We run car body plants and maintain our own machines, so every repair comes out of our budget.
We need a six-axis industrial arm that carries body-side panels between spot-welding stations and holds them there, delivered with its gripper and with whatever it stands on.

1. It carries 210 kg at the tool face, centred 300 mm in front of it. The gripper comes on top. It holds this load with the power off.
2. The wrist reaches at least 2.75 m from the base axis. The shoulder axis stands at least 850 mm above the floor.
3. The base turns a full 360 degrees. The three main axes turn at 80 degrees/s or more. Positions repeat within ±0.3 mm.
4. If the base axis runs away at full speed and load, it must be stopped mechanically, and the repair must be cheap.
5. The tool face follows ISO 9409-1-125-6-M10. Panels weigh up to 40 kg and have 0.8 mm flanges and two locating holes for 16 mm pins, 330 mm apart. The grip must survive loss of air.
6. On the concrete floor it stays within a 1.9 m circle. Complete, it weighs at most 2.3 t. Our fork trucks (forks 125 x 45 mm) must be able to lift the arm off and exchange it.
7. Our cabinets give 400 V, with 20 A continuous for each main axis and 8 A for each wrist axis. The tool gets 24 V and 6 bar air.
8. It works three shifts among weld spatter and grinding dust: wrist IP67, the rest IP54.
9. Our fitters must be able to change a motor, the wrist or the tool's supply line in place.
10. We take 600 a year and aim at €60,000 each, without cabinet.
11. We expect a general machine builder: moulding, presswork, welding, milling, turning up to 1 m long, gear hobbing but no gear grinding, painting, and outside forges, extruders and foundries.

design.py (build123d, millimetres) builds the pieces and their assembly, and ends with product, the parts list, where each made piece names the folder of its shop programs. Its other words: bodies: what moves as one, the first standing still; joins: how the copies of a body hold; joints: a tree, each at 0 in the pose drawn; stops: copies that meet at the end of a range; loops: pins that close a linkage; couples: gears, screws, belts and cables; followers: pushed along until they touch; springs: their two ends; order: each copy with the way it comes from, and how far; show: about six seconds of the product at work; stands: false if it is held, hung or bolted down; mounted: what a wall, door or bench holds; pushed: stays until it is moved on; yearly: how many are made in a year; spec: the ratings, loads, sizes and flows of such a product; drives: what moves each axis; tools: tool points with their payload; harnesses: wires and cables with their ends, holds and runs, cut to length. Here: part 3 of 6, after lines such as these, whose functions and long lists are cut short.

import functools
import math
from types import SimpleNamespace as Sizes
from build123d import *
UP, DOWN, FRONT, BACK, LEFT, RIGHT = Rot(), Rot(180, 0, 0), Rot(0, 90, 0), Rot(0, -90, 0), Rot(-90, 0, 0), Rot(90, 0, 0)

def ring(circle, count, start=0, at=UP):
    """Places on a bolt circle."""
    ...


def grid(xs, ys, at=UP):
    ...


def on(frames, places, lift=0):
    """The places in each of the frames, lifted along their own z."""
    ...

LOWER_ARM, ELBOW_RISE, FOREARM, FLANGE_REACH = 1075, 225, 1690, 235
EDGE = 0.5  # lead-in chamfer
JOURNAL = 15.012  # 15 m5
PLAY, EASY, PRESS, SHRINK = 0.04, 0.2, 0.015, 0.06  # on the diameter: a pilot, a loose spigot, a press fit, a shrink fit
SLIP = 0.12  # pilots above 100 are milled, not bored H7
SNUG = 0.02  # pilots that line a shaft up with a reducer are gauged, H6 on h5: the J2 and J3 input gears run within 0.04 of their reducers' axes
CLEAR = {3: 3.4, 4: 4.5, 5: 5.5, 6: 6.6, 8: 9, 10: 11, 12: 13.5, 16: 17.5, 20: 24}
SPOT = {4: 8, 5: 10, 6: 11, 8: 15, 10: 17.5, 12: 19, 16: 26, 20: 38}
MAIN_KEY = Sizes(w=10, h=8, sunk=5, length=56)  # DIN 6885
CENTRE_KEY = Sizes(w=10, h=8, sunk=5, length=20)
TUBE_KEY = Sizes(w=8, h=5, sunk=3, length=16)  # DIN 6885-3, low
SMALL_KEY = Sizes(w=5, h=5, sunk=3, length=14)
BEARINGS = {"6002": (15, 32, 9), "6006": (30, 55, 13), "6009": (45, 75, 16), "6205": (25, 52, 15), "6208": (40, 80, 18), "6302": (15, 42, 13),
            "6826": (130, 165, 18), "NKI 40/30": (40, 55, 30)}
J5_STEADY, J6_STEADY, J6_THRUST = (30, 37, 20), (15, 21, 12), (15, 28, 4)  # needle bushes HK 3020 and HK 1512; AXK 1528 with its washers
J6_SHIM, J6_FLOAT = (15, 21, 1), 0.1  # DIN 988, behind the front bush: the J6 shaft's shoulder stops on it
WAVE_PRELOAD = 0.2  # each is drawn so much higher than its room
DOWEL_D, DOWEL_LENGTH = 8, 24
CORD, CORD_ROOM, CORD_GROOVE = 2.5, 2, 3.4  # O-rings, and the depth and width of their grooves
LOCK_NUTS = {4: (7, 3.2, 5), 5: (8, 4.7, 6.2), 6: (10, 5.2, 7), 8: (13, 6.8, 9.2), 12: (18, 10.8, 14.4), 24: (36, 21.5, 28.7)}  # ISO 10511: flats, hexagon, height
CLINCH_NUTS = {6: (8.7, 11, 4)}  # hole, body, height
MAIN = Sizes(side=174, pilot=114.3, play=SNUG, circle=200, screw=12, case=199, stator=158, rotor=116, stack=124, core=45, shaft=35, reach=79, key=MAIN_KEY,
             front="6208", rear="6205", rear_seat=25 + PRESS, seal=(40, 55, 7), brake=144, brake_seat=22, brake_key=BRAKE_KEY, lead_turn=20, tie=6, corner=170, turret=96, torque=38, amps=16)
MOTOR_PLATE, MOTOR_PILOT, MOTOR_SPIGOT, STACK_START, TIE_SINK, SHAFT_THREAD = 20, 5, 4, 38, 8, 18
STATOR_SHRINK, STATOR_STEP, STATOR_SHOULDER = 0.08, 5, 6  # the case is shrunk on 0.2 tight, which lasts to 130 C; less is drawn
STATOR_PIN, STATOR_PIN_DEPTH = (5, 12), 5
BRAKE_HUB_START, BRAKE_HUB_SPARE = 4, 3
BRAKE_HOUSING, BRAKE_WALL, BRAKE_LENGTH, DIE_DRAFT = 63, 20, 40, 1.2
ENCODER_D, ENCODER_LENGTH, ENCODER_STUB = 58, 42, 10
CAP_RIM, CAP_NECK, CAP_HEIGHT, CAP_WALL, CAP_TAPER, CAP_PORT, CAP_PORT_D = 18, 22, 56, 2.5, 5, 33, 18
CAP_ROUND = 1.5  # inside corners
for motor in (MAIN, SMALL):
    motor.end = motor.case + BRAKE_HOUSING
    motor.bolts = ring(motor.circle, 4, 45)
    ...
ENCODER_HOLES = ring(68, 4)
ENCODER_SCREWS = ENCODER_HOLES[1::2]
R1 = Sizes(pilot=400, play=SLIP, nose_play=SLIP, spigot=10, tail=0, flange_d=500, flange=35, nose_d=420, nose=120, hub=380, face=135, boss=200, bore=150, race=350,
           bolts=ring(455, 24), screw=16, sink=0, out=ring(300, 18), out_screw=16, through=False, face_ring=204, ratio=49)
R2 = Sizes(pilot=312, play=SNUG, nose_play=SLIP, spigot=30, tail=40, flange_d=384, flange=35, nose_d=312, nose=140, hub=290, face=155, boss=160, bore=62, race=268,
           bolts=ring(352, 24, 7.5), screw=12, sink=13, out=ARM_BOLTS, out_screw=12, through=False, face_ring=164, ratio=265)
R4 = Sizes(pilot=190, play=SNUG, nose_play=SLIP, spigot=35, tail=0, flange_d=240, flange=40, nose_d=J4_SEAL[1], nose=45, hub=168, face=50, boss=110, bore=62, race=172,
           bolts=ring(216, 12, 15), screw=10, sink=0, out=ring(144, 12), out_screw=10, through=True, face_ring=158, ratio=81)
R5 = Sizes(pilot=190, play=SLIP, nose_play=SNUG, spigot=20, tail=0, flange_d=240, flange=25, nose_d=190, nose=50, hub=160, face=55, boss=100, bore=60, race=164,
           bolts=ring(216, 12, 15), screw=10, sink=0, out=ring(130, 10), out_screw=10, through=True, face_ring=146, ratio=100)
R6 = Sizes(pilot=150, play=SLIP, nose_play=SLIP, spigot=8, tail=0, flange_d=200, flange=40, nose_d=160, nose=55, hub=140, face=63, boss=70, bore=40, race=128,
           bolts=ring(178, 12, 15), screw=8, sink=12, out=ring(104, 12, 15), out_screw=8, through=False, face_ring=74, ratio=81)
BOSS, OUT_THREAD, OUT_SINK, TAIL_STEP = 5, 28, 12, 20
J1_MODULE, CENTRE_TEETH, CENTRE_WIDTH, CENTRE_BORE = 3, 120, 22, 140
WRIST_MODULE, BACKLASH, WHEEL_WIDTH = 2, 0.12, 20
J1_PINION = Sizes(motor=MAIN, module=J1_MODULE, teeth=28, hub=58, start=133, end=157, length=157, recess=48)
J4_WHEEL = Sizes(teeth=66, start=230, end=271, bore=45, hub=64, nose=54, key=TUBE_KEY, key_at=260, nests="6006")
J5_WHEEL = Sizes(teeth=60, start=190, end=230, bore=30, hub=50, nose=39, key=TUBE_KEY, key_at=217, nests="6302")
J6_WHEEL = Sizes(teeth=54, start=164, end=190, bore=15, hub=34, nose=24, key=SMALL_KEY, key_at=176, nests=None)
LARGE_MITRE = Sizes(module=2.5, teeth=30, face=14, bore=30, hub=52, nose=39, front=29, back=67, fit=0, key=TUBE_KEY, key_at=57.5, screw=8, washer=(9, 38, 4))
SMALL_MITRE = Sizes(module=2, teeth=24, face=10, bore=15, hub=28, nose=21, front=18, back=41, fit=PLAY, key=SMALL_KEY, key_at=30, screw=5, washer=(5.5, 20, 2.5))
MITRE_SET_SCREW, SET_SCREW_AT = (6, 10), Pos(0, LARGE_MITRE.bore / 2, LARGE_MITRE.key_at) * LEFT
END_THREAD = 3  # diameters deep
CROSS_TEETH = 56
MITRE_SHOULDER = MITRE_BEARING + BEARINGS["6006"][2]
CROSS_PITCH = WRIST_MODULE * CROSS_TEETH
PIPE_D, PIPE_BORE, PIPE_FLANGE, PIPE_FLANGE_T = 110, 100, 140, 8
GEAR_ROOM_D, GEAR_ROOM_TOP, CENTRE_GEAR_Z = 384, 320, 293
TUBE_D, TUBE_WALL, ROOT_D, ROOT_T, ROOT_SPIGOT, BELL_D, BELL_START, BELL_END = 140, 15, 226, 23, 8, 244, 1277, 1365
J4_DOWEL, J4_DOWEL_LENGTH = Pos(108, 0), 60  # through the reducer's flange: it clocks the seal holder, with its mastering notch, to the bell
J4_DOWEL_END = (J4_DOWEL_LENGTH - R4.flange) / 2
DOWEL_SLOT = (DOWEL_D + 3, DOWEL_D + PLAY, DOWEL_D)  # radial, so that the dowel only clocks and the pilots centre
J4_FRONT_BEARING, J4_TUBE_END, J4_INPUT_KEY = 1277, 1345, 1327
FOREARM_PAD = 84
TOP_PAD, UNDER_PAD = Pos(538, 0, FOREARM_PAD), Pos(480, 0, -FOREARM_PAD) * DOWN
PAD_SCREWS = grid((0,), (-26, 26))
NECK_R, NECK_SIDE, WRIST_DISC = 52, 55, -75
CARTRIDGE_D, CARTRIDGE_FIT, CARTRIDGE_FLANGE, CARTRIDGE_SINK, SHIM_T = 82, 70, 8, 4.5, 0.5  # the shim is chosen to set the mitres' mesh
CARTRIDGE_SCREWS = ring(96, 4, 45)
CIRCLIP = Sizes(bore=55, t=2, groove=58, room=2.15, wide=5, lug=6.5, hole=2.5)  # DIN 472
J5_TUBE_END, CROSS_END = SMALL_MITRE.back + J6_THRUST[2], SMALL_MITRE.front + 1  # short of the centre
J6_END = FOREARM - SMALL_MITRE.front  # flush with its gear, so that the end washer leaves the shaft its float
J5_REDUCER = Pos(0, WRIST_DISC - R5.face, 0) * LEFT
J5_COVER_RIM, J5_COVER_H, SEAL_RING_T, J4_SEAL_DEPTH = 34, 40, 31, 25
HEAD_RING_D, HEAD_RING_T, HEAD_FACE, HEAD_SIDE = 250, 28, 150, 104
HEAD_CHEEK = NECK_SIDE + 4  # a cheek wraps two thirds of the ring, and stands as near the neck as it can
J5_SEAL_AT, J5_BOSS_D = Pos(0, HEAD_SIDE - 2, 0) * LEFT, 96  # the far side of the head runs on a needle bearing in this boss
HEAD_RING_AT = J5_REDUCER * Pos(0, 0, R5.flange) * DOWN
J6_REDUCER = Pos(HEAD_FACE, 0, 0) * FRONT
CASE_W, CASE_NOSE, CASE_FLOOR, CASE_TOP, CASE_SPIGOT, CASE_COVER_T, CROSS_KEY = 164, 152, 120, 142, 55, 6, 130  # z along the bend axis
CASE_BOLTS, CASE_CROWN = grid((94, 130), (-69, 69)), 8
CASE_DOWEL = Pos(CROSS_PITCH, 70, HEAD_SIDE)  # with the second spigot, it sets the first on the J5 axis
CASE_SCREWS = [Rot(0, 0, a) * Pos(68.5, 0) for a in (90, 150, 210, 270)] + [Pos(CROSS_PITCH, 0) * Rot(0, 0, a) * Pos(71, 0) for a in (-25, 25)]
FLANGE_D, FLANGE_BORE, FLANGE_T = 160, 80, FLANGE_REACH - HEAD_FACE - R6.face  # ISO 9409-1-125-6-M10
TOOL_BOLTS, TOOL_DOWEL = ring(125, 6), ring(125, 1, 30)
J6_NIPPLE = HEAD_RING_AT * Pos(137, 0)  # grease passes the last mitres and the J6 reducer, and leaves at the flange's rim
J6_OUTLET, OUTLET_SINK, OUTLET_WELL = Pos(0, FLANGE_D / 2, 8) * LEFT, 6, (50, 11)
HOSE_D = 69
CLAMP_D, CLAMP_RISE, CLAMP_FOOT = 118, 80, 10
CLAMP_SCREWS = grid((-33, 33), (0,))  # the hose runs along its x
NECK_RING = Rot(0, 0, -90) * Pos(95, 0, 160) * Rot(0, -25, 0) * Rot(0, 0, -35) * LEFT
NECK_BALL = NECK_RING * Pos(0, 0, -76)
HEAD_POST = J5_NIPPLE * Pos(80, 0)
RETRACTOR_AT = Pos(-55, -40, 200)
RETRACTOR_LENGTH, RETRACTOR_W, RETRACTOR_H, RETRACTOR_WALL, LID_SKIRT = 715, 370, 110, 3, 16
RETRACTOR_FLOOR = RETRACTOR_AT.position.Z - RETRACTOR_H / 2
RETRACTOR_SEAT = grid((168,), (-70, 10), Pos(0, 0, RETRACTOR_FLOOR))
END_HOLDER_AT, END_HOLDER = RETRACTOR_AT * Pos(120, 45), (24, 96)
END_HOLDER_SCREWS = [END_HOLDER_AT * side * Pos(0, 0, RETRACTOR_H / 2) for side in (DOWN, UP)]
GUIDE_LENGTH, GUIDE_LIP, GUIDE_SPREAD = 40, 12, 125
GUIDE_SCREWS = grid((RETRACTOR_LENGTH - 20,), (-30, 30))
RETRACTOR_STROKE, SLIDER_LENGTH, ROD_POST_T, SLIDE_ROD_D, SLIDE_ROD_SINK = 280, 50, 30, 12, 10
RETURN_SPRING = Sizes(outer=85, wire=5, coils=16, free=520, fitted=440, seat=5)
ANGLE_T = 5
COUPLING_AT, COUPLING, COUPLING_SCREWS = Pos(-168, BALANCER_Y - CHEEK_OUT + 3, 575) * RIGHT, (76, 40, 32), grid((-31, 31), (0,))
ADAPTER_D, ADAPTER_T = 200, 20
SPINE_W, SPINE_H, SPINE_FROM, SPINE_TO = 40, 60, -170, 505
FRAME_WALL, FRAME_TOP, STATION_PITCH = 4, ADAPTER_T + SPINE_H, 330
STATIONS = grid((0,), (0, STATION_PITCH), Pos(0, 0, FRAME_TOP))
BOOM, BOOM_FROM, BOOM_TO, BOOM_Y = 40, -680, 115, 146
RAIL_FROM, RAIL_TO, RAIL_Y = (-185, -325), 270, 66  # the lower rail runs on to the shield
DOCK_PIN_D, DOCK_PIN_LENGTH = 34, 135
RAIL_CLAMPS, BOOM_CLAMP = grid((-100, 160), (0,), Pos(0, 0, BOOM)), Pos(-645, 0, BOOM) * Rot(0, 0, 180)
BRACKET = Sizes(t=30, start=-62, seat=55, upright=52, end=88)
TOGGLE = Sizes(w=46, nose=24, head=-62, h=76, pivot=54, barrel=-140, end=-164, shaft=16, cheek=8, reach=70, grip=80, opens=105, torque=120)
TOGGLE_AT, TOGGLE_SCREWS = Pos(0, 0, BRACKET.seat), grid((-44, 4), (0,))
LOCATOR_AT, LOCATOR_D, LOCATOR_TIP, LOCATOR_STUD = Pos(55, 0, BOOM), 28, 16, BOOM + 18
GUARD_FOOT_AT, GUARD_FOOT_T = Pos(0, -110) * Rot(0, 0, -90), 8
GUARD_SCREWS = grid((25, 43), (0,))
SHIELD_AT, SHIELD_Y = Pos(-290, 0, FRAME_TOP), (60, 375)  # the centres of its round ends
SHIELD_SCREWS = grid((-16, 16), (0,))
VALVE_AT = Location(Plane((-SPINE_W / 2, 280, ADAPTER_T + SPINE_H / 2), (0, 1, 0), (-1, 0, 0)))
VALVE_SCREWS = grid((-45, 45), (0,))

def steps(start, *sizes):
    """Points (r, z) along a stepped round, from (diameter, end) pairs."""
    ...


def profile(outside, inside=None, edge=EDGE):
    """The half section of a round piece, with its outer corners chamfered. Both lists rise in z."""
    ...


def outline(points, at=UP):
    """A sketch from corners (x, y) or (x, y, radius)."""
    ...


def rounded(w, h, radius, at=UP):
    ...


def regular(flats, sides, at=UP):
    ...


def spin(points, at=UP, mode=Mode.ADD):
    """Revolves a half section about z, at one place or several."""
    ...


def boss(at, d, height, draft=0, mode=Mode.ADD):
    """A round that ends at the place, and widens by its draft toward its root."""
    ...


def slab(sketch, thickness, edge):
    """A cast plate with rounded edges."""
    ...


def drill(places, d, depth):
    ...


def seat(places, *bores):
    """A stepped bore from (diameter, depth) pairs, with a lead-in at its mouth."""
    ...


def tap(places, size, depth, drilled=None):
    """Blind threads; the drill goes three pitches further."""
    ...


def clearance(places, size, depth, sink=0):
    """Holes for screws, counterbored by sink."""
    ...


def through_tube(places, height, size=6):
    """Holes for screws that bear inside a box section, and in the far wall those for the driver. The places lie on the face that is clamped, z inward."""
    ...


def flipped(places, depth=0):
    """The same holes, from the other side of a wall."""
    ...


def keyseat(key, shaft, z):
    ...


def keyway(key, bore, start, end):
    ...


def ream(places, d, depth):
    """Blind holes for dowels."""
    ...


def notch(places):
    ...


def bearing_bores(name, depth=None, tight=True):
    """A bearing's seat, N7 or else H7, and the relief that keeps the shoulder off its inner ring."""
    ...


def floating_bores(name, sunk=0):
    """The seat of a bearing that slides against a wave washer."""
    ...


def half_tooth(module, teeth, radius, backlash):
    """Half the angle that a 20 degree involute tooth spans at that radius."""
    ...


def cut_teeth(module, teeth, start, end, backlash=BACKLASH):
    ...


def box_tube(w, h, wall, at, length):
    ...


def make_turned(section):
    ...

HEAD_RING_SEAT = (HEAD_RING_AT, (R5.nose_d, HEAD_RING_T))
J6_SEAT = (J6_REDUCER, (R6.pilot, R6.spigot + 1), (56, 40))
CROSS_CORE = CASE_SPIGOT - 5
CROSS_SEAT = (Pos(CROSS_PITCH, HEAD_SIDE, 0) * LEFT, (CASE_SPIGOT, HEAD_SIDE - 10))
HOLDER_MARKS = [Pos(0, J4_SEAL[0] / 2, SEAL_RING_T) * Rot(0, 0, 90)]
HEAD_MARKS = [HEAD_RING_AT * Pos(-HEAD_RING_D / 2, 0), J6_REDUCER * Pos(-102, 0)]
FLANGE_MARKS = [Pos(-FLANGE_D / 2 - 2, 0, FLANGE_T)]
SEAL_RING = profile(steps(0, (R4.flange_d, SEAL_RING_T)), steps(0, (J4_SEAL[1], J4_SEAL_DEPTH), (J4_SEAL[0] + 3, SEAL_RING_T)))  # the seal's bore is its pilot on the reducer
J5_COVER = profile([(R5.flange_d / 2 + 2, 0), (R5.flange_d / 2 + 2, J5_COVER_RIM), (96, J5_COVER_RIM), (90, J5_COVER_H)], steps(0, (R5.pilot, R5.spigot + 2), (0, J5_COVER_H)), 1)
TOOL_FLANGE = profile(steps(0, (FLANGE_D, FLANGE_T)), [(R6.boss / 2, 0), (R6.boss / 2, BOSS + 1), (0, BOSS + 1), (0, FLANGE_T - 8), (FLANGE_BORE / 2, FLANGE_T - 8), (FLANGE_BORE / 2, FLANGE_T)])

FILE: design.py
def make_circlip():
    c = CIRCLIP
    lugs = [Rot(0, 0, a) * Pos((c.groove - c.lug) / 2 - 0.2, 0) for a in (-20, 20)]
    with BuildPart() as circlip:
        with BuildSketch():
            Circle(c.groove / 2)
            with Locations((1, 0)):
                Circle(c.groove / 2 - c.wide + 1, mode=Mode.SUBTRACT)
            Polygon((0, 0), *[2 * at.position for at in lugs], align=None, mode=Mode.SUBTRACT)
            with Locations(*lugs):
                Circle(c.lug / 2)
                Circle(c.hole / 2, mode=Mode.SUBTRACT)
        extrude(amount=c.t)
    return circlip.part


def make_cartridge_shim():
    with BuildPart() as shim:
        with BuildSketch():
            Circle(R4.boss / 2 - 1)
            Circle(CARTRIDGE_D / 2 + 0.5, mode=Mode.SUBTRACT)
        extrude(amount=SHIM_T)
        clearance(on(UP, CARTRIDGE_SCREWS, SHIM_T), 4, SHIM_T)
    return shim.part


def make_seal_ring():
    with BuildPart() as holder:
        spin(SEAL_RING)
        clearance(on(UP, R4.bolts, SEAL_RING_T), R4.screw, SEAL_RING_T, 11)
        extrude(rounded(*DOWEL_SLOT, J4_DOWEL * DOWN), -J4_DOWEL_END - 1, mode=Mode.SUBTRACT)
        notch(HOLDER_MARKS)
    return holder.part


J5_COVER_AT = J5_REDUCER * DOWN
SCALLOP_W, SCALLOP_DEPTH, SCALLOPS = 20, 11, on(UP, R5.bolts, J5_COVER_RIM)


def make_j5_cover():
    with BuildPart() as cover:
        spin(J5_COVER)
        for at in SCALLOPS:
            extrude(rounded(3 * SCALLOP_W, SCALLOP_W, SCALLOP_W / 2, at * Pos(SCALLOP_W, 0)), -SCALLOP_DEPTH, mode=Mode.SUBTRACT)
        clearance(SCALLOPS, R5.screw, J5_COVER_RIM)
        tap(J5_COVER_AT.inverse() * HEAD_POST, 6, 11)
        drill(Pos(0, 0, J5_COVER_H), 6, J5_COVER_H)
    return cover.part


def head_cheek():
    """From the ring to the J6 face; it is open behind, where the neck's disc slides in."""
    r, corner, start = HEAD_RING_D / 2 - 2, (HEAD_FACE - 2, 90), -60
    lean = math.atan2(corner[1], corner[0]) + math.acos(r / math.hypot(*corner))
    half = [corner, (r * math.cos(lean), r * math.sin(lean))]
    with BuildSketch(Plane(Pos(0, -HEAD_CHEEK, 0) * RIGHT)) as cheek:
        Circle(r)
        Polygon(*half, *[(x, -y) for x, y in half[::-1]], align=None)
        with Locations((start, 0)):
            Rectangle(r, 2 * r, align=(Align.MAX, Align.CENTER), mode=Mode.SUBTRACT)
        Rectangle(r, R5.hub + 4, align=(Align.MAX, Align.CENTER), mode=Mode.SUBTRACT)
        fillet(cheek.vertices().group_by(Axis.X)[-1], 6)
    return cheek.sketch


def case_outline(at, more=0):
    """A pear round the two cross gears."""
    small, large = CASE_NOSE / 2 + more, CASE_W / 2 + more
    lean = math.asin((large - small) / CROSS_PITCH)
    half = [(x - r * math.sin(lean), r * math.cos(lean)) for x, r in ((0, small), (CROSS_PITCH, large))]
    with BuildSketch(Plane(at)) as pear:
        Circle(small)
        with Locations((CROSS_PITCH, 0)):
            Circle(large)
        Polygon(*[(x, -y) for x, y in half], *half[::-1], align=None)
    return pear.sketch


@functools.cache
def head_casting():
    """Borne on both sides. With the J5 axis upright, the rated load brings 14 MPa, 1.3 kN on a screw and 3.7 kN on the needle bearing; the drives' peak 2.5 times that."""
    with BuildPart() as head:
        # the back is a wedge, which clears the neck at full bend
        slab(outline([(67, 0, 20), (123, -80), (HEAD_FACE - 2, -80), (HEAD_FACE - 2, 80), (123, 80)], Pos(0, 90, 0) * RIGHT), 192, 8)
        spin([(0, 78), (12, 78), (102, 139, 4), (102, HEAD_FACE), (0, HEAD_FACE)], FRONT)
        # a second cheek wraps the neck's boss under the gear case
        with BuildPart():
            slab(case_outline(Pos(0, HEAD_CHEEK, 0) * LEFT, -2), HEAD_SIDE - HEAD_CHEEK - 2, 8)
            extrude(rounded(3 * J5_BOSS_D, J5_BOSS_D + 6, J5_BOSS_D, Pos(3 - J5_BOSS_D, 0) * LEFT), HEAD_SIDE, mode=Mode.SUBTRACT)
            extrude(outline([(-40, -CASE_W), (-40, CASE_W), (-CASE_W, 0)], LEFT), HEAD_SIDE, mode=Mode.SUBTRACT)
            extrude(rounded(100, 2 * CASE_W, 1, Pos(HEAD_FACE + 47, 0) * LEFT), HEAD_SIDE, mode=Mode.SUBTRACT)
        extrude(rounded(66, CASE_W, 12, Pos(114, HEAD_SIDE, 0) * RIGHT), 42)
        extrude(head_cheek(), -HEAD_RING_AT.position.Y - HEAD_CHEEK - 3)
        fillet([e for e in edges(Select.NEW).filter_by(Plane.XZ) if abs(e.center().Y + HEAD_CHEEK) < 0.01 and e.center().X < 120], 12)
        spin([(0, 0), (HEAD_RING_D / 2, 0), (HEAD_RING_D / 2 - 1, -HEAD_RING_T, 5), (0, -HEAD_RING_T)], HEAD_RING_AT)
        boss(J6_NIPPLE, 18, 10, 8)
        spin([(0, 0), (R5.nose_d / 2 - 3, 0), (R5.nose_d / 2 - 4, -HEAD_RING_T - 2), (84, -HEAD_RING_T - 4), (83, -59, 3), (0, -59)], HEAD_RING_AT, Mode.SUBTRACT)
        # cored room
        loft([rounded(w, h, r, J6_REDUCER * Pos(0, -17, -depth)) for w, h, r, depth in ((72, 96, 24, 0), (40, 92, 14, 48))], ruled=True, mode=Mode.SUBTRACT)
        drill(CROSS_SEAT[0], CROSS_CORE, HEAD_SIDE)
    return head.part


def make_wrist_head():
    with BuildPart() as head:
        add(head_casting())
        for bore in (HEAD_RING_SEAT, J6_SEAT, CROSS_SEAT):
            seat(*bore)
        tap(on(HEAD_RING_AT, R5.bolts), R5.screw, 25, 29)
        tap(on(J6_REDUCER, R6.bolts), R6.screw, 19)
        tap(on(LEFT, CASE_BOLTS, HEAD_SIDE), 8, 16)
        ream(LEFT * CASE_DOWEL, DOWEL_D, DOWEL_LENGTH / 2 + 1)
        tap(J6_NIPPLE, 6, 8, 44)
        notch(HEAD_MARKS)
    return head.part


CROSS_AXES = [UP, Pos(CROSS_PITCH, 0)]
CASE_MIDDLE = Pos(CROSS_PITCH / 2, 0)
CASE_ROOM = CROSS_PITCH + 10


def case_casting():
    with BuildPart() as case:
        extrude(case_outline(Pos(0, 0, HEAD_SIDE)), CASE_TOP - HEAD_SIDE, taper=1.5)
        extrude(rounded(CROSS_PITCH + CASE_ROOM, CASE_ROOM, CASE_ROOM / 2, CASE_MIDDLE * Pos(0, 0, CASE_FLOOR)), CASE_TOP - CASE_FLOOR, mode=Mode.SUBTRACT)
    return case.part


def make_gear_case():
    with BuildPart() as case:
        add(case_casting())
        spin(profile(steps(SMALL_MITRE.back, (CASE_SPIGOT - PLAY, HEAD_SIDE + 2))), CROSS_AXES)
        seat(on(UP, CROSS_AXES, CASE_FLOOR), bearing_bores("6002")[0], (25, CASE_FLOOR - SMALL_MITRE.back))
        seat(flipped(CROSS_AXES, -SMALL_MITRE.back), bearing_bores("6002")[0])
        clearance(on(UP, CASE_BOLTS, CASE_TOP), 8, CASE_TOP - HEAD_SIDE)
        tap(on(UP, CASE_SCREWS, CASE_TOP), 6, 13)
        drill(CASE_DOWEL * DOWN, DOWEL_D, CASE_TOP - HEAD_SIDE)
    return case.part


def cover_casting():
    """A rim for the screws, and a crown with sloping sides."""
    crown = lambda less, z: rounded(CROSS_PITCH + CASE_ROOM - 2 * less, CASE_ROOM - 2 * less, CASE_ROOM, CASE_MIDDLE * Pos(0, 0, z))
    with BuildPart() as cover:
        extrude(case_outline(UP, -1), CASE_COVER_T, taper=3)
        extrude(crown(1, CASE_COVER_T), CASE_CROWN, taper=50)
        fillet(cover.faces().sort_by(Axis.Z)[-1].edges(), 10)
        extrude(crown(2, 0), CASE_CROWN - 2, taper=50, mode=Mode.SUBTRACT)
    return cover.part


def make_gear_cover():
    with BuildPart() as cover:
        add(cover_casting())
        clearance(on(UP, CASE_BOLTS, CASE_COVER_T), 8, CASE_COVER_T)
        clearance(on(UP, CASE_SCREWS, CASE_COVER_T), 6, CASE_COVER_T)
        drill(CASE_MIDDLE * Pos(0, 0, CASE_COVER_T + CASE_CROWN), 6, CASE_COVER_T + CASE_CROWN)
    return cover.part


def make_tool_flange():
    with BuildPart() as flange:
        spin(TOOL_FLANGE)
        clearance(on(UP, R6.out, FLANGE_T), R6.out_screw, FLANGE_T, 9)
        drill(on(UP, TOOL_BOLTS, FLANGE_T), 10, FLANGE_T)
        drill(on(UP, TOOL_DOWEL, FLANGE_T), 10, FLANGE_T)
        drill(DOWN, *OUTLET_WELL)
        drill(J6_OUTLET * Pos(0, 0, 1), SPOT[6], OUTLET_SINK + 1)
        tap(J6_OUTLET * Pos(0, 0, -OUTLET_SINK), 6, 10, (FLANGE_D - OUTLET_WELL[0]) / 2 - OUTLET_SINK + 1)
        notch(FLANGE_MARKS)
    return flange.part


# ================================================================ gears and shafts
CENTRE_GEAR = profile(steps(0, (J1_MODULE * (CENTRE_TEETH + 2), CENTRE_WIDTH)), steps(0, (CENTRE_BORE - SHRINK, CENTRE_WIDTH)))
CENTRE_GEAR_HOLES = ring(250, 8, 22.5, Pos(0, 0, CENTRE_WIDTH))
CROSS_GEAR = profile(steps(CASE_FLOOR, (22, CASE_FLOOR + 2), (WRIST_MODULE * (CROSS_TEETH + 2), CASE_FLOOR + 19)), steps(CASE_FLOOR, (15 - PRESS, CASE_FLOOR + 19)))
# Each wrist shaft is two lengths with an involute spline between them. J4's are pressed together on a pilot, as the lathe takes 1000
# J5's and J6's slide, which takes up the forearm's growth, and lets the wrist come off with its own two lengths.
SPLINE_MODULE, SPLINE_PLAY, SPLINE_NECK, SPLINE_FLOAT, CHIP_ROOM = 0.8, 0.08, 6, 2, 3


def spline(teeth, start, length):
    pitch, end = SPLINE_MODULE * teeth, start + length
    return Sizes(teeth=teeth, start=start, end=end, minor=pitch - 1.8 * SPLINE_MODULE, floor=end + SPLINE_FLOAT + CHIP_ROOM,
                 neck=pitch - 3 * SPLINE_MODULE, tip=pitch + 2 * SPLINE_MODULE)


def spline_socket(s):
    """The corners of the broach's section."""
    radii = [SPLINE_MODULE * (s.teeth / 2 + k) for k in (-1, -0.2, 0.5, 1.2)]
    tooth = [(r, side * half_tooth(SPLINE_MODULE, s.teeth, r, 0)) for side in (-1, 1) for r in radii[::-side]]
    return [(r * math.cos(math.tau * k / s.teeth + a), r * math.sin(math.tau * k / s.teeth + a)) for k in range(s.teeth) for r, a in tooth]


SPLICE, SPLICE_PILOT = 820, 42
J4_SPLINE, J5_SPLINE, J6_SPLINE = spline(50, 860, 16), spline(33, 912, 28), spline(16, 915, 22)  # J6's socket is in the rear length
J6_SOCKET_FLOOR, J6_NOSE_BUSH = J6_SPLINE.start - SPLINE_FLOAT - CHIP_ROOM, FOREARM - J5_TUBE_END - J6_STEADY[2]
J6_SHIM_AT = J6_NOSE_BUSH - J6_SHIM[2]
J4_REAR = profile(steps(J4_WHEEL.start + 15, (45 + PRESS, J4_WHEEL.end + 16), (50, SPLICE), (SPLICE_PILOT + PLAY, J4_SPLINE.start - SPLINE_NECK),
                        (J4_SPLINE.neck, J4_SPLINE.start), (J4_SPLINE.tip, J4_SPLINE.end)), steps(J4_WHEEL.start + 15, (34, J4_SPLINE.end)))
J4_FRONT = profile(steps(SPLICE, (50, J4_FRONT_BEARING), (45 + PRESS, J4_TUBE_END)),
                   steps(SPLICE, (SPLICE_PILOT, J4_SPLINE.start), (J4_SPLINE.minor, J4_SPLINE.floor), (J5_STEADY[1], J4_SPLINE.floor + J5_STEADY[2]), (34, J4_TUBE_END)))
J5_REAR = profile(steps(J5_WHEEL.start + 15, (30 + PRESS, J5_WHEEL.end + 13), (32, J4_SPLINE.floor - 5), (J5_STEADY[0], J5_SPLINE.start - SPLINE_NECK),
                        (J5_SPLINE.neck, J5_SPLINE.start), (J5_SPLINE.tip, J5_SPLINE.end)), steps(J5_WHEEL.start + 15, (20, J5_SPLINE.end)))
J5_FRONT = profile(steps(J5_SPLINE.start, (32, FOREARM - MITRE_SHOULDER), (30 + PRESS, FOREARM - J5_TUBE_END)),
                   steps(J5_SPLINE.start, (J5_SPLINE.minor, J5_SPLINE.floor), (J6_STEADY[1], J5_SPLINE.floor + J6_STEADY[2]), (20, J6_SHIM_AT), (J6_STEADY[1], FOREARM - J5_TUBE_END)))
J6_REAR = profile(steps(J6_WHEEL.start, (JOURNAL, J6_WHEEL.end + 13), (18, J6_SPLINE.end)), steps(J6_WHEEL.start, (0, J6_SOCKET_FLOOR), (J6_SPLINE.minor, J6_SPLINE.end)))
J6_FRONT = profile(steps(J6_SPLINE.start, (J6_SPLINE.tip, J6_SPLINE.end), (J6_SPLINE.neck, J6_SPLINE.end + SPLINE_NECK), (J6_STEADY[0], J5_SPLINE.floor + J6_STEADY[2] + 3),
                         (18, J6_SHIM_AT - J6_FLOAT), (J6_STEADY[0], J6_END)))
J4_SOCKET, J5_SOCKET = ((s, s.start, s.end + SPLINE_FLOAT) for s in (J4_SPLINE, J5_SPLINE))
J6_SOCKET = (J6_SPLINE, J6_SPLINE.start - SPLINE_FLOAT, J6_SPLINE.end)
CROSS_SHAFT = profile(steps(CROSS_END, (JOURNAL, SMALL_MITRE.back + 9), (20, CASE_FLOOR - 9), (JOURNAL, CASE_FLOOR + 19)))
J4_KEYS = [(TUBE_KEY, 45, J4_WHEEL.key_at), (TUBE_KEY, 45, J4_INPUT_KEY)]
J5_KEYS = [(TUBE_KEY, 30, J5_WHEEL.key_at), (TUBE_KEY, 30, FOREARM - LARGE_MITRE.key_at)]
J6_KEYS = [(SMALL_KEY, 15, J6_WHEEL.key_at), (SMALL_KEY, 15, FOREARM - SMALL_MITRE.key_at)]
CROSS_KEYS = [(SMALL_KEY, 15, SMALL_MITRE.key_at), (SMALL_KEY, 15, CROSS_KEY)]
J1_INPUT = profile(steps(220, (R1.bore - 2, CENTRE_GEAR_Z), (CENTRE_BORE, GEAR_ROOM_TOP), (130.02, GEAR_ROOM_TOP + 18)), steps(220, (PIPE_D + 8, GEAR_ROOM_TOP + 18)))
J1_INPUT_KEY = (CENTRE_KEY, CENTRE_BORE, CENTRE_GEAR_Z + 12)
J5_INPUT = profile(steps(LARGE_MITRE.front + 1, (30 - SNUG, LARGE_MITRE.back), (R5.bore - 0.1, R5.face + R5.spigot - WRIST_DISC)))
J5_INPUT_KEY = (TUBE_KEY, 30, LARGE_MITRE.key_at)
J6_COLLAR = HEAD_FACE - CROSS_PITCH + 20
J5_END_HOLE, CROSS_END_HOLE = ((Pos(0, 0, g.front + 1) * DOWN, g.screw, END_THREAD * g.screw) for g in (LARGE_MITRE, SMALL_MITRE))
J6_END_HOLE = (Pos(0, 0, J6_END), *CROSS_END_HOLE[1:])
J6_INPUT = profile(steps(CROSS_END, (JOURNAL, SMALL_MITRE.back), (R6.bore - 0.1, J6_COLLAR + 0.05), (R6.bore + 9.9, J6_COLLAR + 11.95), (R6.bore - 0.1, 95)))


def make_shaft(section, keys, teeth=None, socket=None, end_hole=None):
    with BuildPart() as shaft:
        spin(section)
        for key in keys:
            keyseat(*key)
        if end_hole:
            tap(*end_hole)
        if teeth:
            cut_teeth(SPLINE_MODULE, teeth.teeth, teeth.start, teeth.end, SPLINE_PLAY)
        if socket:
            extrude(outline(spline_socket(socket[0]), Pos(0, 0, socket[1])), socket[2] - socket[1], mode=Mode.SUBTRACT)
    return shaft.part


def make_centre_gear():
    with BuildPart() as gear:
        spin(CENTRE_GEAR)
        cut_teeth(J1_MODULE, CENTRE_TEETH, 0, CENTRE_WIDTH)
        keyway(CENTRE_KEY, CENTRE_BORE, 0, CENTRE_WIDTH)
        drill(CENTRE_GEAR_HOLES, 25, CENTRE_WIDTH)
    return gear.part


def pinion_blank(p):
    return profile(steps(MOTOR_PILOT + 1, (p.hub, p.start), (p.module * (p.teeth + 2), p.end), *[(p.hub, p.length)][:p.length > p.end]),
                   steps(MOTOR_PILOT + 1, (p.motor.shaft, p.motor.reach + 1), (p.recess, p.length)))


def make_pinion(p):
    with BuildPart() as pinion:
        spin(pinion_blank(p))
        cut_teeth(p.module, p.teeth, p.start, p.end)
        keyway(p.motor.key, p.motor.shaft, 0, p.length)
    return pinion.part


def wheel_blank(w):
    nest = [(d, w.start + depth) for d, depth in bearing_bores(w.nests)] if w.nests else []
    return profile(steps(w.start, (WRIST_MODULE * (w.teeth + 2), w.start + WHEEL_WIDTH), (w.hub, w.end - 3), (w.nose, w.end)), steps(w.start, *nest, (w.bore - PRESS, w.end)))


def make_wheel(w):
    with BuildPart() as wheel:
        spin(wheel_blank(w))
        cut_teeth(WRIST_MODULE, w.teeth, w.start, w.start + WHEEL_WIDTH)
        keyway(w.key, w.bore, w.start, w.end)
    return wheel.part


def make_cross_gear():
    with BuildPart() as gear:
        spin(CROSS_GEAR)
        cut_teeth(WRIST_MODULE, CROSS_TEETH, CASE_FLOOR + 2, CASE_FLOOR + 19)
        keyway(SMALL_KEY, 15, CASE_FLOOR, CASE_TOP)
    return gear.part


def make_mitre_gear(g):
    """Stock mitre gear; the cone's apex is the origin."""
    cone, virtual = g.module * g.teeth / math.sqrt(2), g.teeth * math.sqrt(2)
    toe = 1 - g.face / cone
    flank = [(r * math.cos(a) - cone, r * math.sin(a)) for r in (cone + g.module * k for k in (-1.6, -0.5, 0.25, 1)) for a in [half_tooth(g.module, virtual, r, 2 * BACKLASH)]]
    tooth = flank + [(h, -w) for h, w in flank[::-1]]
    root_r, root_z = ((cone + way * 1.25 * g.module) / math.sqrt(2) for way in (-1, 1))
    front, heel = (g.front * root_r / root_z, g.front), (1.02 * root_r, 1.02 * root_z)
    with BuildPart() as one:
        loft([outline([(h * k, w * k) for h, w in tooth], Rot(0, 45, 0) * Pos(0, 0, cone * k)) for k in (toe, 1)], ruled=True)
    with BuildPart() as gear:
        spin(profile([front, heel, (heel[0], heel[1] + 1.5), *steps(heel[1] + 1.5, (g.hub, g.back - 1), (g.nose, g.back))], steps(front[1], (g.bore + g.fit, g.back)), 0))
        with PolarLocations(0, g.teeth):
            add(one.part)
        keyway(g.key, g.bore, 0, g.back)
        if g is LARGE_MITRE:
            drill(SET_SCREW_AT * Pos(0, 0, -1) * DOWN, MITRE_SET_SCREW[0], g.hub / 2)
    return gear.part


def make_set_screw(size, length):
    with BuildPart() as screw:
        spin([(0, 0), (size / 4, 0), (size / 2, size / 4), (size / 2, length), (0, length)])
        extrude(regular(size / 2, 6, Pos(0, 0, length)), -0.55 * size, mode=Mode.SUBTRACT)
    return screw.part


def make_key(key):
    with BuildPart() as piece:
        extrude(rounded(key.length, key.w, key.w / 2), key.h)
    return piece.part


def make_washer(bore, outer, thickness):
    return make_turned(profile(steps(0, (outer, thickness)), steps(0, (bore, thickness)), 0))


def make_sleeve(bore, outer, length):
    return make_turned(profile(steps(0, (outer, length)), steps(0, (bore, length))))


def make_steady_bush(bore, outer, length):
    return make_sleeve(bore + PLAY, outer + PRESS, length)  # cup and needles as one ring, with the play that they have once pressed in


def make_wave_washer(w):
    """Three waves."""
    rise = (w.room + WAVE_PRELOAD - w.t) / 2
    turns = [math.radians(a) for a in range(0, 360, 10)]
    rim = lambda d: Edge.make_spline([(d / 2 * math.cos(a), d / 2 * math.sin(a), rise * (1 + math.cos(3 * a))) for a in turns], periodic=True)
    with BuildPart() as washer:
        extrude(Face.make_surface_from_curves(rim(w.bore), rim(w.outer)), w.t, dir=(0, 0, 1))
    return washer.part


@functools.cache
def make_bearing(name):
    bore, outer, width = BEARINGS[name]
    r, ridge = bore / 2 + (outer - bore) / 6, (outer - bore) / 8
    track = lambda r: [(r, 0.3 * width), (r + ridge, 0.5 * width), (r, 0.7 * width)]
    lip = outer / 2 - (outer - bore) / 7
    return (make_turned(profile(steps(0, (outer, width)), [(lip, 0), (lip, 0.4), (r + 0.05, 0.4), *track(r + 0.05), (r + 0.05, width - 0.4), (lip, width - 0.4), (lip, width)], 0.3)),
            make_turned(profile([(r, 0), *track(r), (r, width)], steps(0, (bore, width)), 0.4)))


def make_seal(shaft, outer, width):
    r, room = shaft / 2, (outer - shaft) / 2
    section = [(0.2, 0), (0.93, 0), (1, 0.1), (1, 0.9), (0.93, 1), (0.72, 1), (0.72, 0.3), (0.36, 0.3), (0.36, 0.92), (0.2, 0.92), (0, 0.76), (0, 0.66), (0.2, 0.3)]
    return make_turned([(r + a * room, b * width) for a, b in section])


def make_o_ring(bore):
    with BuildPart() as o_ring:
        Torus((bore + CORD) / 2, CORD / 2)
    return o_ring.part


def make_grommet():
    """Pushed in from outside, tapered lip first."""
    tip = -CAP_WALL - 2
    return make_turned(profile([(CAP_PORT_D / 2 - 1, tip), (CAP_PORT_D / 2 + 0.8, -CAP_WALL), *steps(-CAP_WALL, (CAP_PORT_D, 0), (23, 2))], steps(tip, (14, 2))))


def make_nipple(size):
    with BuildPart() as nipple:
        spin([(0, -5.5), *steps(-5.5, (size, 3)), (2, 5), (2, 6.5), (3.25, 8), (2, 10.5), (0, 10.5)])
        extrude(regular(size + 1, 6), 3)
    return nipple.part


@functools.cache
def make_screw(size, length):
    """ISO 4762."""
    head, socket = {3: (5.5, 2.5), 4: (7, 3), 5: (8.5, 4), 6: (10, 5), 8: (13, 6), 10: (16, 8), 12: (18, 10), 16: (24, 14), 20: (30, 17)}[size]
    with BuildPart() as screw:
        spin(profile(steps(-length, (size, 0), (head, size)), edge=0))
        extrude(regular(socket, 6, Pos(0, 0, size)), -0.55 * size, mode=Mode.SUBTRACT)
    return screw.part


def make_nut(size, flats, hexagon, height):
    with BuildPart() as nut:
        extrude(regular(flats, 6), hexagon)
        boss(Pos(0, 0, height), 0.9 * flats, height)
        drill(Pos(0, 0, height), size, height)
    return nut.part


def make_lock_nut(size):
    return make_nut(size, *LOCK_NUTS[size])


def make_clinch_nut(size):
    hole, body, height = CLINCH_NUTS[size]
    return make_turned(profile(steps(-0.9, (hole, 0), (body, height)), steps(-0.9, (size, height)), 0))


# ================================================================ reducers: cranks, discs and pins stay undrawn
def races(r, radius):
    """The line between case and carrier, with a ridge at each of the two main bearings."""
    span = r.nose + r.spigot
    return [(radius, -r.spigot - r.tail), *[(radius + dr, -r.spigot + at * span + dz) for at in (0.25, 0.8) for dr, dz in ((0, -6), (6, 0), (0, 6))], (radius, r.nose)]


def reducer_ring_at(r):
    return Pos(0, 0, -min(r.spigot / 2, 8))


def make_reducer_case(r, dowel=None):
    groove = reducer_ring_at(r).position.Z
    sizes = [(r.pilot - r.play, groove - CORD_GROOVE / 2), (r.pilot - 2 * CORD_ROOM, groove + CORD_GROOVE / 2), (r.pilot - r.play, 0), (r.flange_d, r.flange), (r.nose_d - r.nose_play, r.nose)]
    tail = [(r.pilot - TAIL_STEP, -r.spigot)] if r.tail else []
    with BuildPart() as case:
        spin(profile(steps(-r.spigot - r.tail, *tail, *sizes[:5 if r.nose > r.flange else 4]), races(r, r.race / 2 + 0.05)))
        clearance(on(UP, r.bolts, r.flange), r.screw, r.flange, r.sink)
        if dowel:
            drill(dowel * DOWN, DOWEL_D - PRESS, r.flange)
    return case.part


def make_closed_case(r, turn):
    """J5's reducer stands on its carrier and turns its case, whose end shield has holes for the carrier's screws."""
    back, rim = -r.spigot - 1.8, r.pilot - 2
    with BuildPart() as case:
        add(make_reducer_case(r))
        spin(profile(steps(back, (rim, -r.spigot)), steps(back, (20, -r.spigot - 0.4), (r.race + 4, -r.spigot)), 0))
        drill(flipped(on(Rot(0, 0, turn), r.out), -back), SPOT[r.out_screw], 1.4)
    return case.part


def make_reducer_carrier(r):
    bore = steps(-r.spigot - r.tail, (r.bore, 20), (r.bore + 10, 32), (r.bore, r.face + BOSS))
    with BuildPart() as carrier:
        spin(profile([*races(r, r.race / 2)[:-1], (r.race / 2, r.nose + 1), *steps(r.nose + 1, (r.hub, r.face), (r.boss - (SLIP if r.boss > 100 else PLAY), r.face + BOSS))], bore))
        groove = [steps(r.face - CORD_ROOM, (r.face_ring + CORD + way * CORD_GROOVE, r.face)) for way in (1, -1)]
        spin(profile(*groove, 0), mode=Mode.SUBTRACT)
        if r.through:
            clearance(flipped(r.out, r.spigot), r.out_screw, r.spigot + r.face, OUT_SINK)
        else:
            drill(on(UP, r.out, r.face), r.out_screw, OUT_THREAD)
    return carrier.part


def make_main_input():
    with BuildPart() as gear:
        spin(profile(steps(MOTOR_PILOT + 1, (R2.bore - 2, 165)), steps(MOTOR_PILOT + 1, (MAIN.shaft, MAIN.reach + 1), (J1_PINION.recess, 165))))
        keyway(MAIN_KEY, MAIN.shaft, 0, 165)
    return gear.part


def make_j4_input():
    start, end = J4_FRONT_BEARING + 16, BELL_END + 11
    with BuildPart() as gear:
        spin(profile(steps(start, (54, start + 4), (R4.bore - 2, end)), steps(start, (J4_WHEEL.bore, end))))
        keyway(TUBE_KEY, J4_WHEEL.bore, start, end)
    return gear.part


# ================================================================ servo motors, in two sizes
def motor_seats(m):
    """Front bearing, which three screws clamp; seal; rear bearing, which floats; brake."""
    return [(Pos(0, 0, -MOTOR_PLATE - MOTOR_SPIGOT) * DOWN, *bearing_bores(m.front, tight=False), (m.seal[0] + 4, MOTOR_PLATE + MOTOR_SPIGOT)),
            (Pos(0, 0, MOTOR_PILOT), m.seal[1:]),
            (Pos(0, 0, MOTOR_SPIGOT - m.case), *floating_bores(m.rear), (BEARINGS[m.rear][0] + 12, MOTOR_SPIGOT + BRAKE_WALL)),
            (m.cap_at, (m.brake + 10, BRAKE_HOUSING - BRAKE_WALL))]


def motor_flange_outline(m, at=UP):
    half, cut = m.side / 2, m.side / 2 - round(m.side / 14)
    return outline([(half, -cut), (half, cut), (cut, half), (-cut, half), (-half, cut), (-half, -cut), (-cut, -half), (cut, -half)], at)

def make_motor_flange(m):
    with BuildPart() as flange:
        extrude(motor_flange_outline(m), -MOTOR_PLATE)
        spin(profile(steps(-MOTOR_PLATE - MOTOR_SPIGOT, (m.stator - m.play, -10), (m.pilot - m.play, MOTOR_PILOT))))
        for bore in motor_seats(m)[:2]:
            seat(*bore)
        clearance(m.bolts, m.screw, MOTOR_PLATE)
        clearance(m.ties, m.tie, MOTOR_PLATE, TIE_SINK)
        tap(m.bearing_screws, 4, 11)
    return flange.part


def motor_case_section(m):
    """The bore, with the shoulder on which the stator stops."""
    end, across = -STACK_START - m.stack, math.ceil(m.side / math.cos(math.pi / 8)) + 2 * EDGE
    return profile(steps(-m.case, (across, -MOTOR_PLATE)), steps(-m.case, (m.stator, end - STATOR_SHOULDER), (m.stator - STATOR_STEP, end), (m.stator, -MOTOR_PLATE)))


def make_motor_case(m):
    """Cut from an extrusion, and bored."""
    with BuildPart() as case:
        extrude(regular(m.side, 8, Pos(0, 0, -m.case)), m.case - MOTOR_PLATE)
        spin(motor_case_section(m), mode=Mode.INTERSECT)
        tap(on(UP, m.ties, -MOTOR_PLATE) + flipped(m.ties, m.case), m.tie, 18)
        drill(m.socket_at, 16, 20)
        drill(m.pin_at * DOWN, STATOR_PIN[0], 20)
    return case.part


def make_brake_housing(m):
    with BuildPart() as housing:
        extrude(regular(m.side, 8, Pos(0, 0, -m.case)), -BRAKE_HOUSING, taper=DIE_DRAFT)
        spin(profile(steps(-m.case - 2, (m.stator - m.play, MOTOR_SPIGOT - m.case))))
        for bore in motor_seats(m)[2:]:
            seat(*bore)
        clearance(flipped(m.ties, m.end), m.tie, BRAKE_HOUSING, TIE_SINK)
        tap(on(m.cap_at, m.cap_screws), 4, 12)
        tap(on(m.brake_at, m.brake_screws), 5, 12)
        drill(m.lead_hole, 11, BRAKE_WALL + MOTOR_SPIGOT)
    return housing.part


def motor_shaft_section(m):
    front, rear = BEARINGS[m.front], BEARINGS[m.rear]
    shoulder, encoder = MOTOR_SPIGOT - m.case, m.encoder_at.position.Z
    return profile(steps(encoder - 24, (ENCODER_STUB + PRESS, encoder + 2), (m.brake_seat, shoulder - rear[2]), (m.rear_seat, shoulder),
                         (rear[0] + 6, -STACK_START - m.stack), (m.core - PLAY, -STACK_START),
                         (front[0] + 8, -MOTOR_PLATE - MOTOR_SPIGOT), (front[0] + PRESS, MOTOR_PILOT + 1), (m.shaft - 0.02, m.reach)))


def motor_keys(m):
    return [(m.key, m.shaft, (m.reach + MOTOR_PILOT + 1) / 2), (m.brake_key, m.brake_seat, m.brake_at.position.Z - BRAKE_HUB_START - BRAKE_HUB_SPARE - m.brake_key.length / 2)]


def make_motor_shaft(m):
    with BuildPart() as shaft:
        spin(motor_shaft_section(m))
        for key in motor_keys(m):
            keyseat(*key)
        tap(Pos(0, 0, m.reach), 8, SHAFT_THREAD)
    return shaft.part


def make_stator(m):
    end = -STACK_START - m.stack
    with BuildPart() as stator:
        spin(profile(steps(end - 11, (m.stator - 8, end), (m.stator + STATOR_SHRINK, -STACK_START), (m.stator - 8, 11 - STACK_START)),
                     steps(end - 11, (m.rotor + 8, end), (m.rotor + 2, -STACK_START), (m.rotor + 16, 11 - STACK_START)), 1))
        drill(m.pin_at * DOWN, STATOR_PIN[0], 20)
    return stator.part


def make_rotor(m):
    return make_turned(profile(steps(-STACK_START - m.stack, (m.rotor, -STACK_START)), steps(-STACK_START - m.stack, (m.core, -STACK_START))))


def make_brake(m):
    """Coil body with its plates, and the friction disc on its hub."""
    disc, hub_d, hub_end = m.brake - 28, m.brake_seat + 14, BRAKE_HUB_START + m.brake_key.length + 2 * BRAKE_HUB_SPARE
    with BuildPart() as body:
        spin(profile(steps(0, (m.brake, BRAKE_LENGTH)), steps(0, (hub_d + 2, 7.9), (disc + 2, 15.1), (hub_d + 2, BRAKE_LENGTH))))
        clearance(on(UP, m.brake_screws, BRAKE_LENGTH), 5, BRAKE_LENGTH, 5)
        drill(on(UP, ENCODER_HOLES, BRAKE_LENGTH), 3, 8)
    with BuildPart() as rotor:
        spin(profile(steps(BRAKE_HUB_START, (hub_d, 8), (disc, 15), (hub_d, hub_end)), steps(BRAKE_HUB_START, (m.brake_seat, hub_end))))
        keyway(m.brake_key, m.brake_seat, 0, BRAKE_LENGTH)
    return body.part, rotor.part


ENCODER_SOCKET = Pos(ENCODER_D / 2 + 6, 0, CAP_PORT + BRAKE_HOUSING - BRAKE_WALL - BRAKE_LENGTH) * FRONT


@functools.cache
def make_encoder():
    """Body with its M12 socket, and the code disc on its hub."""
    with BuildPart() as body:
        extrude(rounded(14, 78, 7), 3)
        boss(Pos(0, 0, ENCODER_LENGTH + 4), ENCODER_D, ENCODER_LENGTH + 4)
        boss(ENCODER_SOCKET, 12, 10)
        spin(profile(steps(0, (18.2, 17), (46, 21), (18.2, 27)), edge=0), mode=Mode.SUBTRACT)
        clearance(on(UP, ENCODER_SCREWS, 3), 3, 3)
    return body.part, make_turned(profile(steps(2, (18, 18), (44, 20), (18, 24)), steps(2, (ENCODER_STUB, 24)), 0))


def cap_body(m, wall):
    """The encoder cap's outside, or with a wall its inside."""
    convex, concave = CAP_ROUND + CAP_WALL - wall, CAP_ROUND + wall
    rows = [(m.side - 3, 0), (m.side - 6, CAP_RIM - wall, convex), (m.turret, CAP_NECK - wall, concave), (m.turret - CAP_TAPER, CAP_HEIGHT - wall, convex)]
    spread = m.side * math.tan(math.pi / 8)
    with BuildPart() as facet:
        extrude(outline([(0, 0), *[(flats / 2 - wall, *rest) for flats, *rest in rows], (0, CAP_HEIGHT - wall)], RIGHT), m.side, both=True)
        extrude(outline([(0, 0), (m.side, -spread), (m.side, spread)]), CAP_HEIGHT + 1, both=True, mode=Mode.INTERSECT)
    with BuildPart() as body:
        with PolarLocations(0, 8):
            add(facet.part)
        notch = 10 + 2 * wall
        for at in on(m.cap_screws, [Pos(10, 0, 3 - 1.2 * wall)]):
            extrude(rounded(notch + 20, notch, notch / 2, at), CAP_RIM + 6, taper=-1.5, mode=Mode.SUBTRACT)
    return body.part


def make_encoder_cap(m):
    with BuildPart() as cap:
        add(cap_body(m, 0))
        add(cap_body(m, CAP_WALL), mode=Mode.SUBTRACT)
        clearance(on(UP, m.cap_screws, 3), 4, 3)
        drill(Pos(m.turret / 2, 0, CAP_PORT) * FRONT, CAP_PORT_D, 8)
    return cap.part


def make_panel_socket():
    with BuildPart() as socket:
        spin(profile(steps(-9, (16, 0), (23, 20))))
        extrude(regular(25, 6), 5)
    return socket.part


SOCKET_MOUTH, SOCKET_INSERT = Pos(32, 0, 22) * FRONT, 14


def make_power_socket():
    with BuildPart() as socket:
        add(make_panel_socket())
        boss(UP, 13, SOCKET_INSERT)
        spin([(0, -46), (13, -46, 8), *steps(-18, (26, -14), (23, 0))[1:], (0, 0)], SOCKET_MOUTH)
    return socket.part


# ================================================================ dress pack
def clamp_ring(at):
    spin([(HOSE_D / 2, -18, 4), (CLAMP_D / 2, -18, 10), (CLAMP_D / 2, 18, 10), (HOSE_D / 2, 18, 4)], at * FRONT)
    for way in (1, -1):  # hinge and latch
        extrude(rounded(24, 18, 5, at * Pos(0, way * CLAMP_D / 2, -14)), 28)


def make_hose_clamp():
    with BuildPart() as clamp:
        extrude(rounded(86, 44, 6), CLAMP_FOOT)
        extrude(rounded(34, 44, 6), CLAMP_RISE - 45)
        clamp_ring(Pos(0, 0, CLAMP_RISE))
        clearance(on(UP, CLAMP_SCREWS, CLAMP_FOOT), 8, CLAMP_FOOT)
    return clamp.part


def make_ball_clamp():
    post = NECK_BALL.position - Vector(0, 0, CLAMP_FOOT)
    with BuildPart() as clamp:
        spin([(0, -20), (16, -20), (13, post.length - 34, 20), (20, post.length - 18, 8), (20, post.length + 18, 12), (0, post.length + 18)], Location(Plane((0, 0, CLAMP_FOOT), z_dir=post)))
        split(bisect_by=Plane.XY)
        extrude(rounded(86, 44, 6), CLAMP_FOOT)
        boss(NECK_BALL * Pos(0, 0, 22), 24, 22)
        clamp_ring(NECK_RING)
        clearance(on(UP, CLAMP_SCREWS, CLAMP_FOOT), 8, CLAMP_FOOT)
    return clamp.part


def make_dress_coupling():
    with BuildPart() as block:
        extrude(rounded(*COUPLING[:2], 3), COUPLING[2])
        clearance(on(UP, COUPLING_SCREWS, COUPLING[2]), 6, COUPLING[2])
    return block.part


def retractor_body(wall, lower, length=RETRACTOR_LENGTH, spare=0):
    """Half the retractor, or with a wall the room in it. The lid's skirt reaches down over the tray; spare runs on below the edge."""
    half, high, step = RETRACTOR_W / 2 - wall, RETRACTOR_H / 2 - wall, RETRACTOR_WALL + 0.4
    edge = [(half, 0)] if lower else [(half + step + 0.4, -LID_SKIRT), (half + step, 2 - wall / 4, 5 - wall), (half - 0.6, 9 - wall / 4, 2 + wall)]
    foot = [(edge[0][0] + spare / 40, edge[0][1] - spare)] * bool(spare)
    side = [*foot, *edge, (half - 3, high, 44 - wall)]
    with BuildPart() as body:
        revolve(outline([(0, side[0][1]), *side, (0, high)], Rot(0, 0, 90) * RIGHT), Axis.Z, 180)
        extrude(outline(side + [(-y, *rest) for y, *rest in side[::-1]], Rot(0, 0, 90) * RIGHT), length)
    return body.part


LOWER_SHELL_AT = RETRACTOR_AT * DOWN
TRAY_WINDOW, WINDOW_DEPTH = (260, 170, 30, Pos(415, -112, RETRACTOR_H / 2)), 36  # the hose comes in from below
POSTS = on(TOP_PAD, PAD_SCREWS, ANGLE_T)
POST_H = RETRACTOR_FLOOR - FOREARM_PAD - ANGLE_T
RETRACTOR_POST = profile(steps(0, (28, POST_H)), steps(0, (CLEAR[8], POST_H)))


def make_retractor_post():
    return make_turned(RETRACTOR_POST)


def make_retractor_shell(lower):
    with BuildPart() as shell:
        add(retractor_body(0, lower))
        add(retractor_body(RETRACTOR_WALL, lower), mode=Mode.SUBTRACT)
        clearance(on(UP, GUIDE_SCREWS + ([] if lower else ROD_POST_SCREWS), RETRACTOR_H / 2), 6, RETRACTOR_WALL)
        clearance((LOWER_SHELL_AT if lower else RETRACTOR_AT).inverse() * END_HOLDER_SCREWS[not lower], 6, RETRACTOR_WALL)
        if lower:
            clearance(on(LOWER_SHELL_AT.inverse(), flipped(RETRACTOR_SEAT + on(UP, POSTS, POST_H))), 8, RETRACTOR_WALL)
            extrude(rounded(*TRAY_WINDOW), -WINDOW_DEPTH, mode=Mode.SUBTRACT)
    return shell.part


GUIDE_AT = RETRACTOR_AT * Location(Plane((RETRACTOR_LENGTH, 0, 0), (0, 1, 0), (1, 0, 0)))
GUIDE_H = RETRACTOR_H - 2 * RETRACTOR_WALL
GUIDE_W = RETRACTOR_W - 2 * RETRACTOR_WALL - 2
OUTLET = Pos(-GUIDE_SPREAD, 0)
OUTLET_COLLAR = (80, 88 + SHRINK, 20, 112, 22)
GUIDE_BORES = (OUTLET * Pos(0, 0, GUIDE_LIP), (88, 21), (77, GUIDE_LIP + GUIDE_LENGTH))
SPRING_CUP = (RETURN_SPRING.outer + 1, RETURN_SPRING.seat)
SLIDER_AT = Pos(0, 0, -GUIDE_LENGTH - RETURN_SPRING.fitted + 2 * RETURN_SPRING.seat - SLIDER_LENGTH)  # drawn right in
RETURN_SPRING_AT = SLIDER_AT * OUTLET * Pos(0, 0, SLIDER_LENGTH - RETURN_SPRING.seat)
SLIDE_RODS, SLIDE_STOP_AT = grid((72, 108), (-10,), OUTLET), OUTLET * Pos(90, -10)
ROD_POST = (80, GUIDE_H, 6, OUTLET * Pos(90, 0))
ROD_POST_SCREWS = grid((RETRACTOR_LENGTH + SLIDER_AT.position.Z - ROD_POST_T / 2,), (65 - GUIDE_SPREAD, 115 - GUIDE_SPREAD))
SLIDE_ROD, SLIDE_STOP = (profile(steps(start, (SLIDE_ROD_D, SLIDE_ROD_SINK - GUIDE_LENGTH))) for start in (SLIDER_AT.position.Z - SLIDE_ROD_SINK, -GUIDE_LENGTH - RETURN_SPRING.fitted + 2 * RETURN_SPRING.seat + RETRACTOR_STROKE))
ROD_TAP = 14
END_HOLDER_ENDS = [side * Pos(0, 0, GUIDE_H / 2) for side in (DOWN, UP)]
SLIDER_OUTLINE = [(x - GUIDE_SPREAD, *rest) for x, *rest in ((-48, -48, 47), (4, -48), (120, -22, 4), (120, 48, 4), (-48, 48, 47))]
SLIDER_SLIT, SLIDER_SCREW, SLIDER_SINK = (130, 16, 8, OUTLET * Pos(75, 14, SLIDER_LENGTH)), OUTLET * Pos(55, 48, 22) * LEFT, 10


def make_hose_guide():
    with BuildPart() as guide:
        extrude(rounded(GUIDE_W, GUIDE_H, GUIDE_H / 2, Pos(0, 0, -GUIDE_LENGTH)), GUIDE_LENGTH + GUIDE_LIP)
        seat(*GUIDE_BORES)
        seat(flipped([OUTLET], GUIDE_LENGTH), SPRING_CUP)
        drill(flipped([*SLIDE_RODS, SLIDE_STOP_AT], GUIDE_LENGTH), SLIDE_ROD_D + EASY, SLIDE_ROD_SINK)
        clearance(on(UP, [*SLIDE_RODS, SLIDE_STOP_AT], GUIDE_LIP), 6, GUIDE_LIP + GUIDE_LENGTH, GUIDE_LIP + GUIDE_LENGTH - ROD_POST_T)
        tap(on(GUIDE_AT.inverse(), on([RETRACTOR_AT, LOWER_SHELL_AT], GUIDE_SCREWS, GUIDE_H / 2)), 6, 16)
    return guide.part


def make_hose_slider():
    """A slit clamp on the hose, which runs on two rods."""
    with BuildPart() as slider:
        extrude(outline(SLIDER_OUTLINE), SLIDER_LENGTH)
        seat(OUTLET * Pos(0, 0, SLIDER_LENGTH), SPRING_CUP, (HOSE_D, SLIDER_LENGTH))
        extrude(rounded(*SLIDER_SLIT), -SLIDER_LENGTH, mode=Mode.SUBTRACT)
        drill(on(UP, SLIDE_RODS, SLIDER_LENGTH), SLIDE_ROD_D + EASY, SLIDER_LENGTH)
        clearance(SLIDER_SCREW, 6, 28, SLIDER_SINK)
        tap(SLIDER_SCREW * Pos(0, 0, -42), 6, 20)
    return slider.part


def make_return_spring():
    s = RETURN_SPRING
    return make_washer(s.outer - 2 * s.wire, s.outer, s.fitted)


def make_rod_post():
    with BuildPart() as post:
        extrude(rounded(*ROD_POST), -ROD_POST_T)
        drill(SLIDE_RODS, SLIDE_ROD_D + EASY, SLIDE_ROD_SINK)
        clearance(SLIDE_RODS, 6, ROD_POST_T)
        tap(on((GUIDE_AT * SLIDER_AT).inverse() * RETRACTOR_AT, ROD_POST_SCREWS, GUIDE_H / 2), 6, 16)
    return post.part


def make_end_holder():
    with BuildPart() as holder:
        extrude(rounded(GUIDE_H, END_HOLDER[1], 30, Pos(END_HOLDER[0] / 2, 0) * FRONT), -END_HOLDER[0])
        drill(Pos(END_HOLDER[0] / 2, 0) * FRONT, HOSE_D, END_HOLDER[0])
        tap(END_HOLDER_ENDS, 6, 10)
    return holder.part


def make_slide_rod(section, tapped_ends):
    ends = [Pos(0, 0, max(z for _, z in section)), Pos(0, 0, min(z for _, z in section)) * DOWN]
    with BuildPart() as rod:
        spin(section)
        tap(ends[:tapped_ends], 6, ROD_TAP)
    return rod.part


# ================================================================ gripper
TOOL_ADAPTER = profile(steps(-6, (FLANGE_BORE - PLAY, 0), (ADAPTER_D, ADAPTER_T)))


def make_tool_adapter():
    with BuildPart() as adapter:
        spin(TOOL_ADAPTER)
        clearance(on(UP, TOOL_BOLTS, ADAPTER_T), 10, ADAPTER_T)
        drill(on(UP, TOOL_DOWEL, ADAPTER_T), 10, ADAPTER_T)
    return adapter.part


def make_gripper_spine():
    with BuildPart() as spine:
        box_tube(SPINE_W, SPINE_H, FRAME_WALL, Pos(0, SPINE_FROM, ADAPTER_T + SPINE_H / 2) * LEFT, SPINE_TO - SPINE_FROM)
        through_tube(flipped(on(on(STATIONS, [GUARD_FOOT_AT]), GUARD_SCREWS)), SPINE_H, 8)
        through_tube(flipped(on(VALVE_AT, VALVE_SCREWS)), SPINE_W)
    return spine.part


def make_gripper_boom():
    with BuildPart() as boom:
        box_tube(BOOM, BOOM, FRAME_WALL, Pos(BOOM_FROM, 0, BOOM / 2) * FRONT, BOOM_TO - BOOM_FROM)
        clearance(LOCATOR_AT, 12, BOOM)
        through_tube(flipped(on(BOOM_CLAMP, TOGGLE_SCREWS)), BOOM, 8)
        through_tube(on(Pos(SHIELD_AT.position.X, 0), SHIELD_SCREWS), BOOM)
    return boom.part


def make_gripper_rail(k):
    with BuildPart() as rail:
        box_tube(BOOM, BOOM, FRAME_WALL, Pos(RAIL_FROM[k], 0, BOOM / 2) * FRONT, RAIL_TO - RAIL_FROM[k])
        through_tube(flipped(on(RAIL_CLAMPS, TOGGLE_SCREWS)), BOOM, 8)
        if k:
            through_tube(on(Pos(SHIELD_AT.position.X, 0), SHIELD_SCREWS), BOOM)
    return rail.part


DOCK_PIN = profile([*steps(-30, (BOOM - 2 * FRAME_WALL - 0.4, 0), (BOOM - 2, 6), (DOCK_PIN_D, DOCK_PIN_LENGTH - 12)), (DOCK_PIN_D / 2 - 5, DOCK_PIN_LENGTH)])
PANEL_Z = BRACKET.seat + TOGGLE.grip
LOCATOR = profile([*steps(-LOCATOR_STUD, (12, -BOOM + 4), (9, -BOOM + 9), (12, 0), (LOCATOR_D, PANEL_Z), (LOCATOR_TIP, PANEL_Z + 10)), (3, PANEL_Z + 26)])
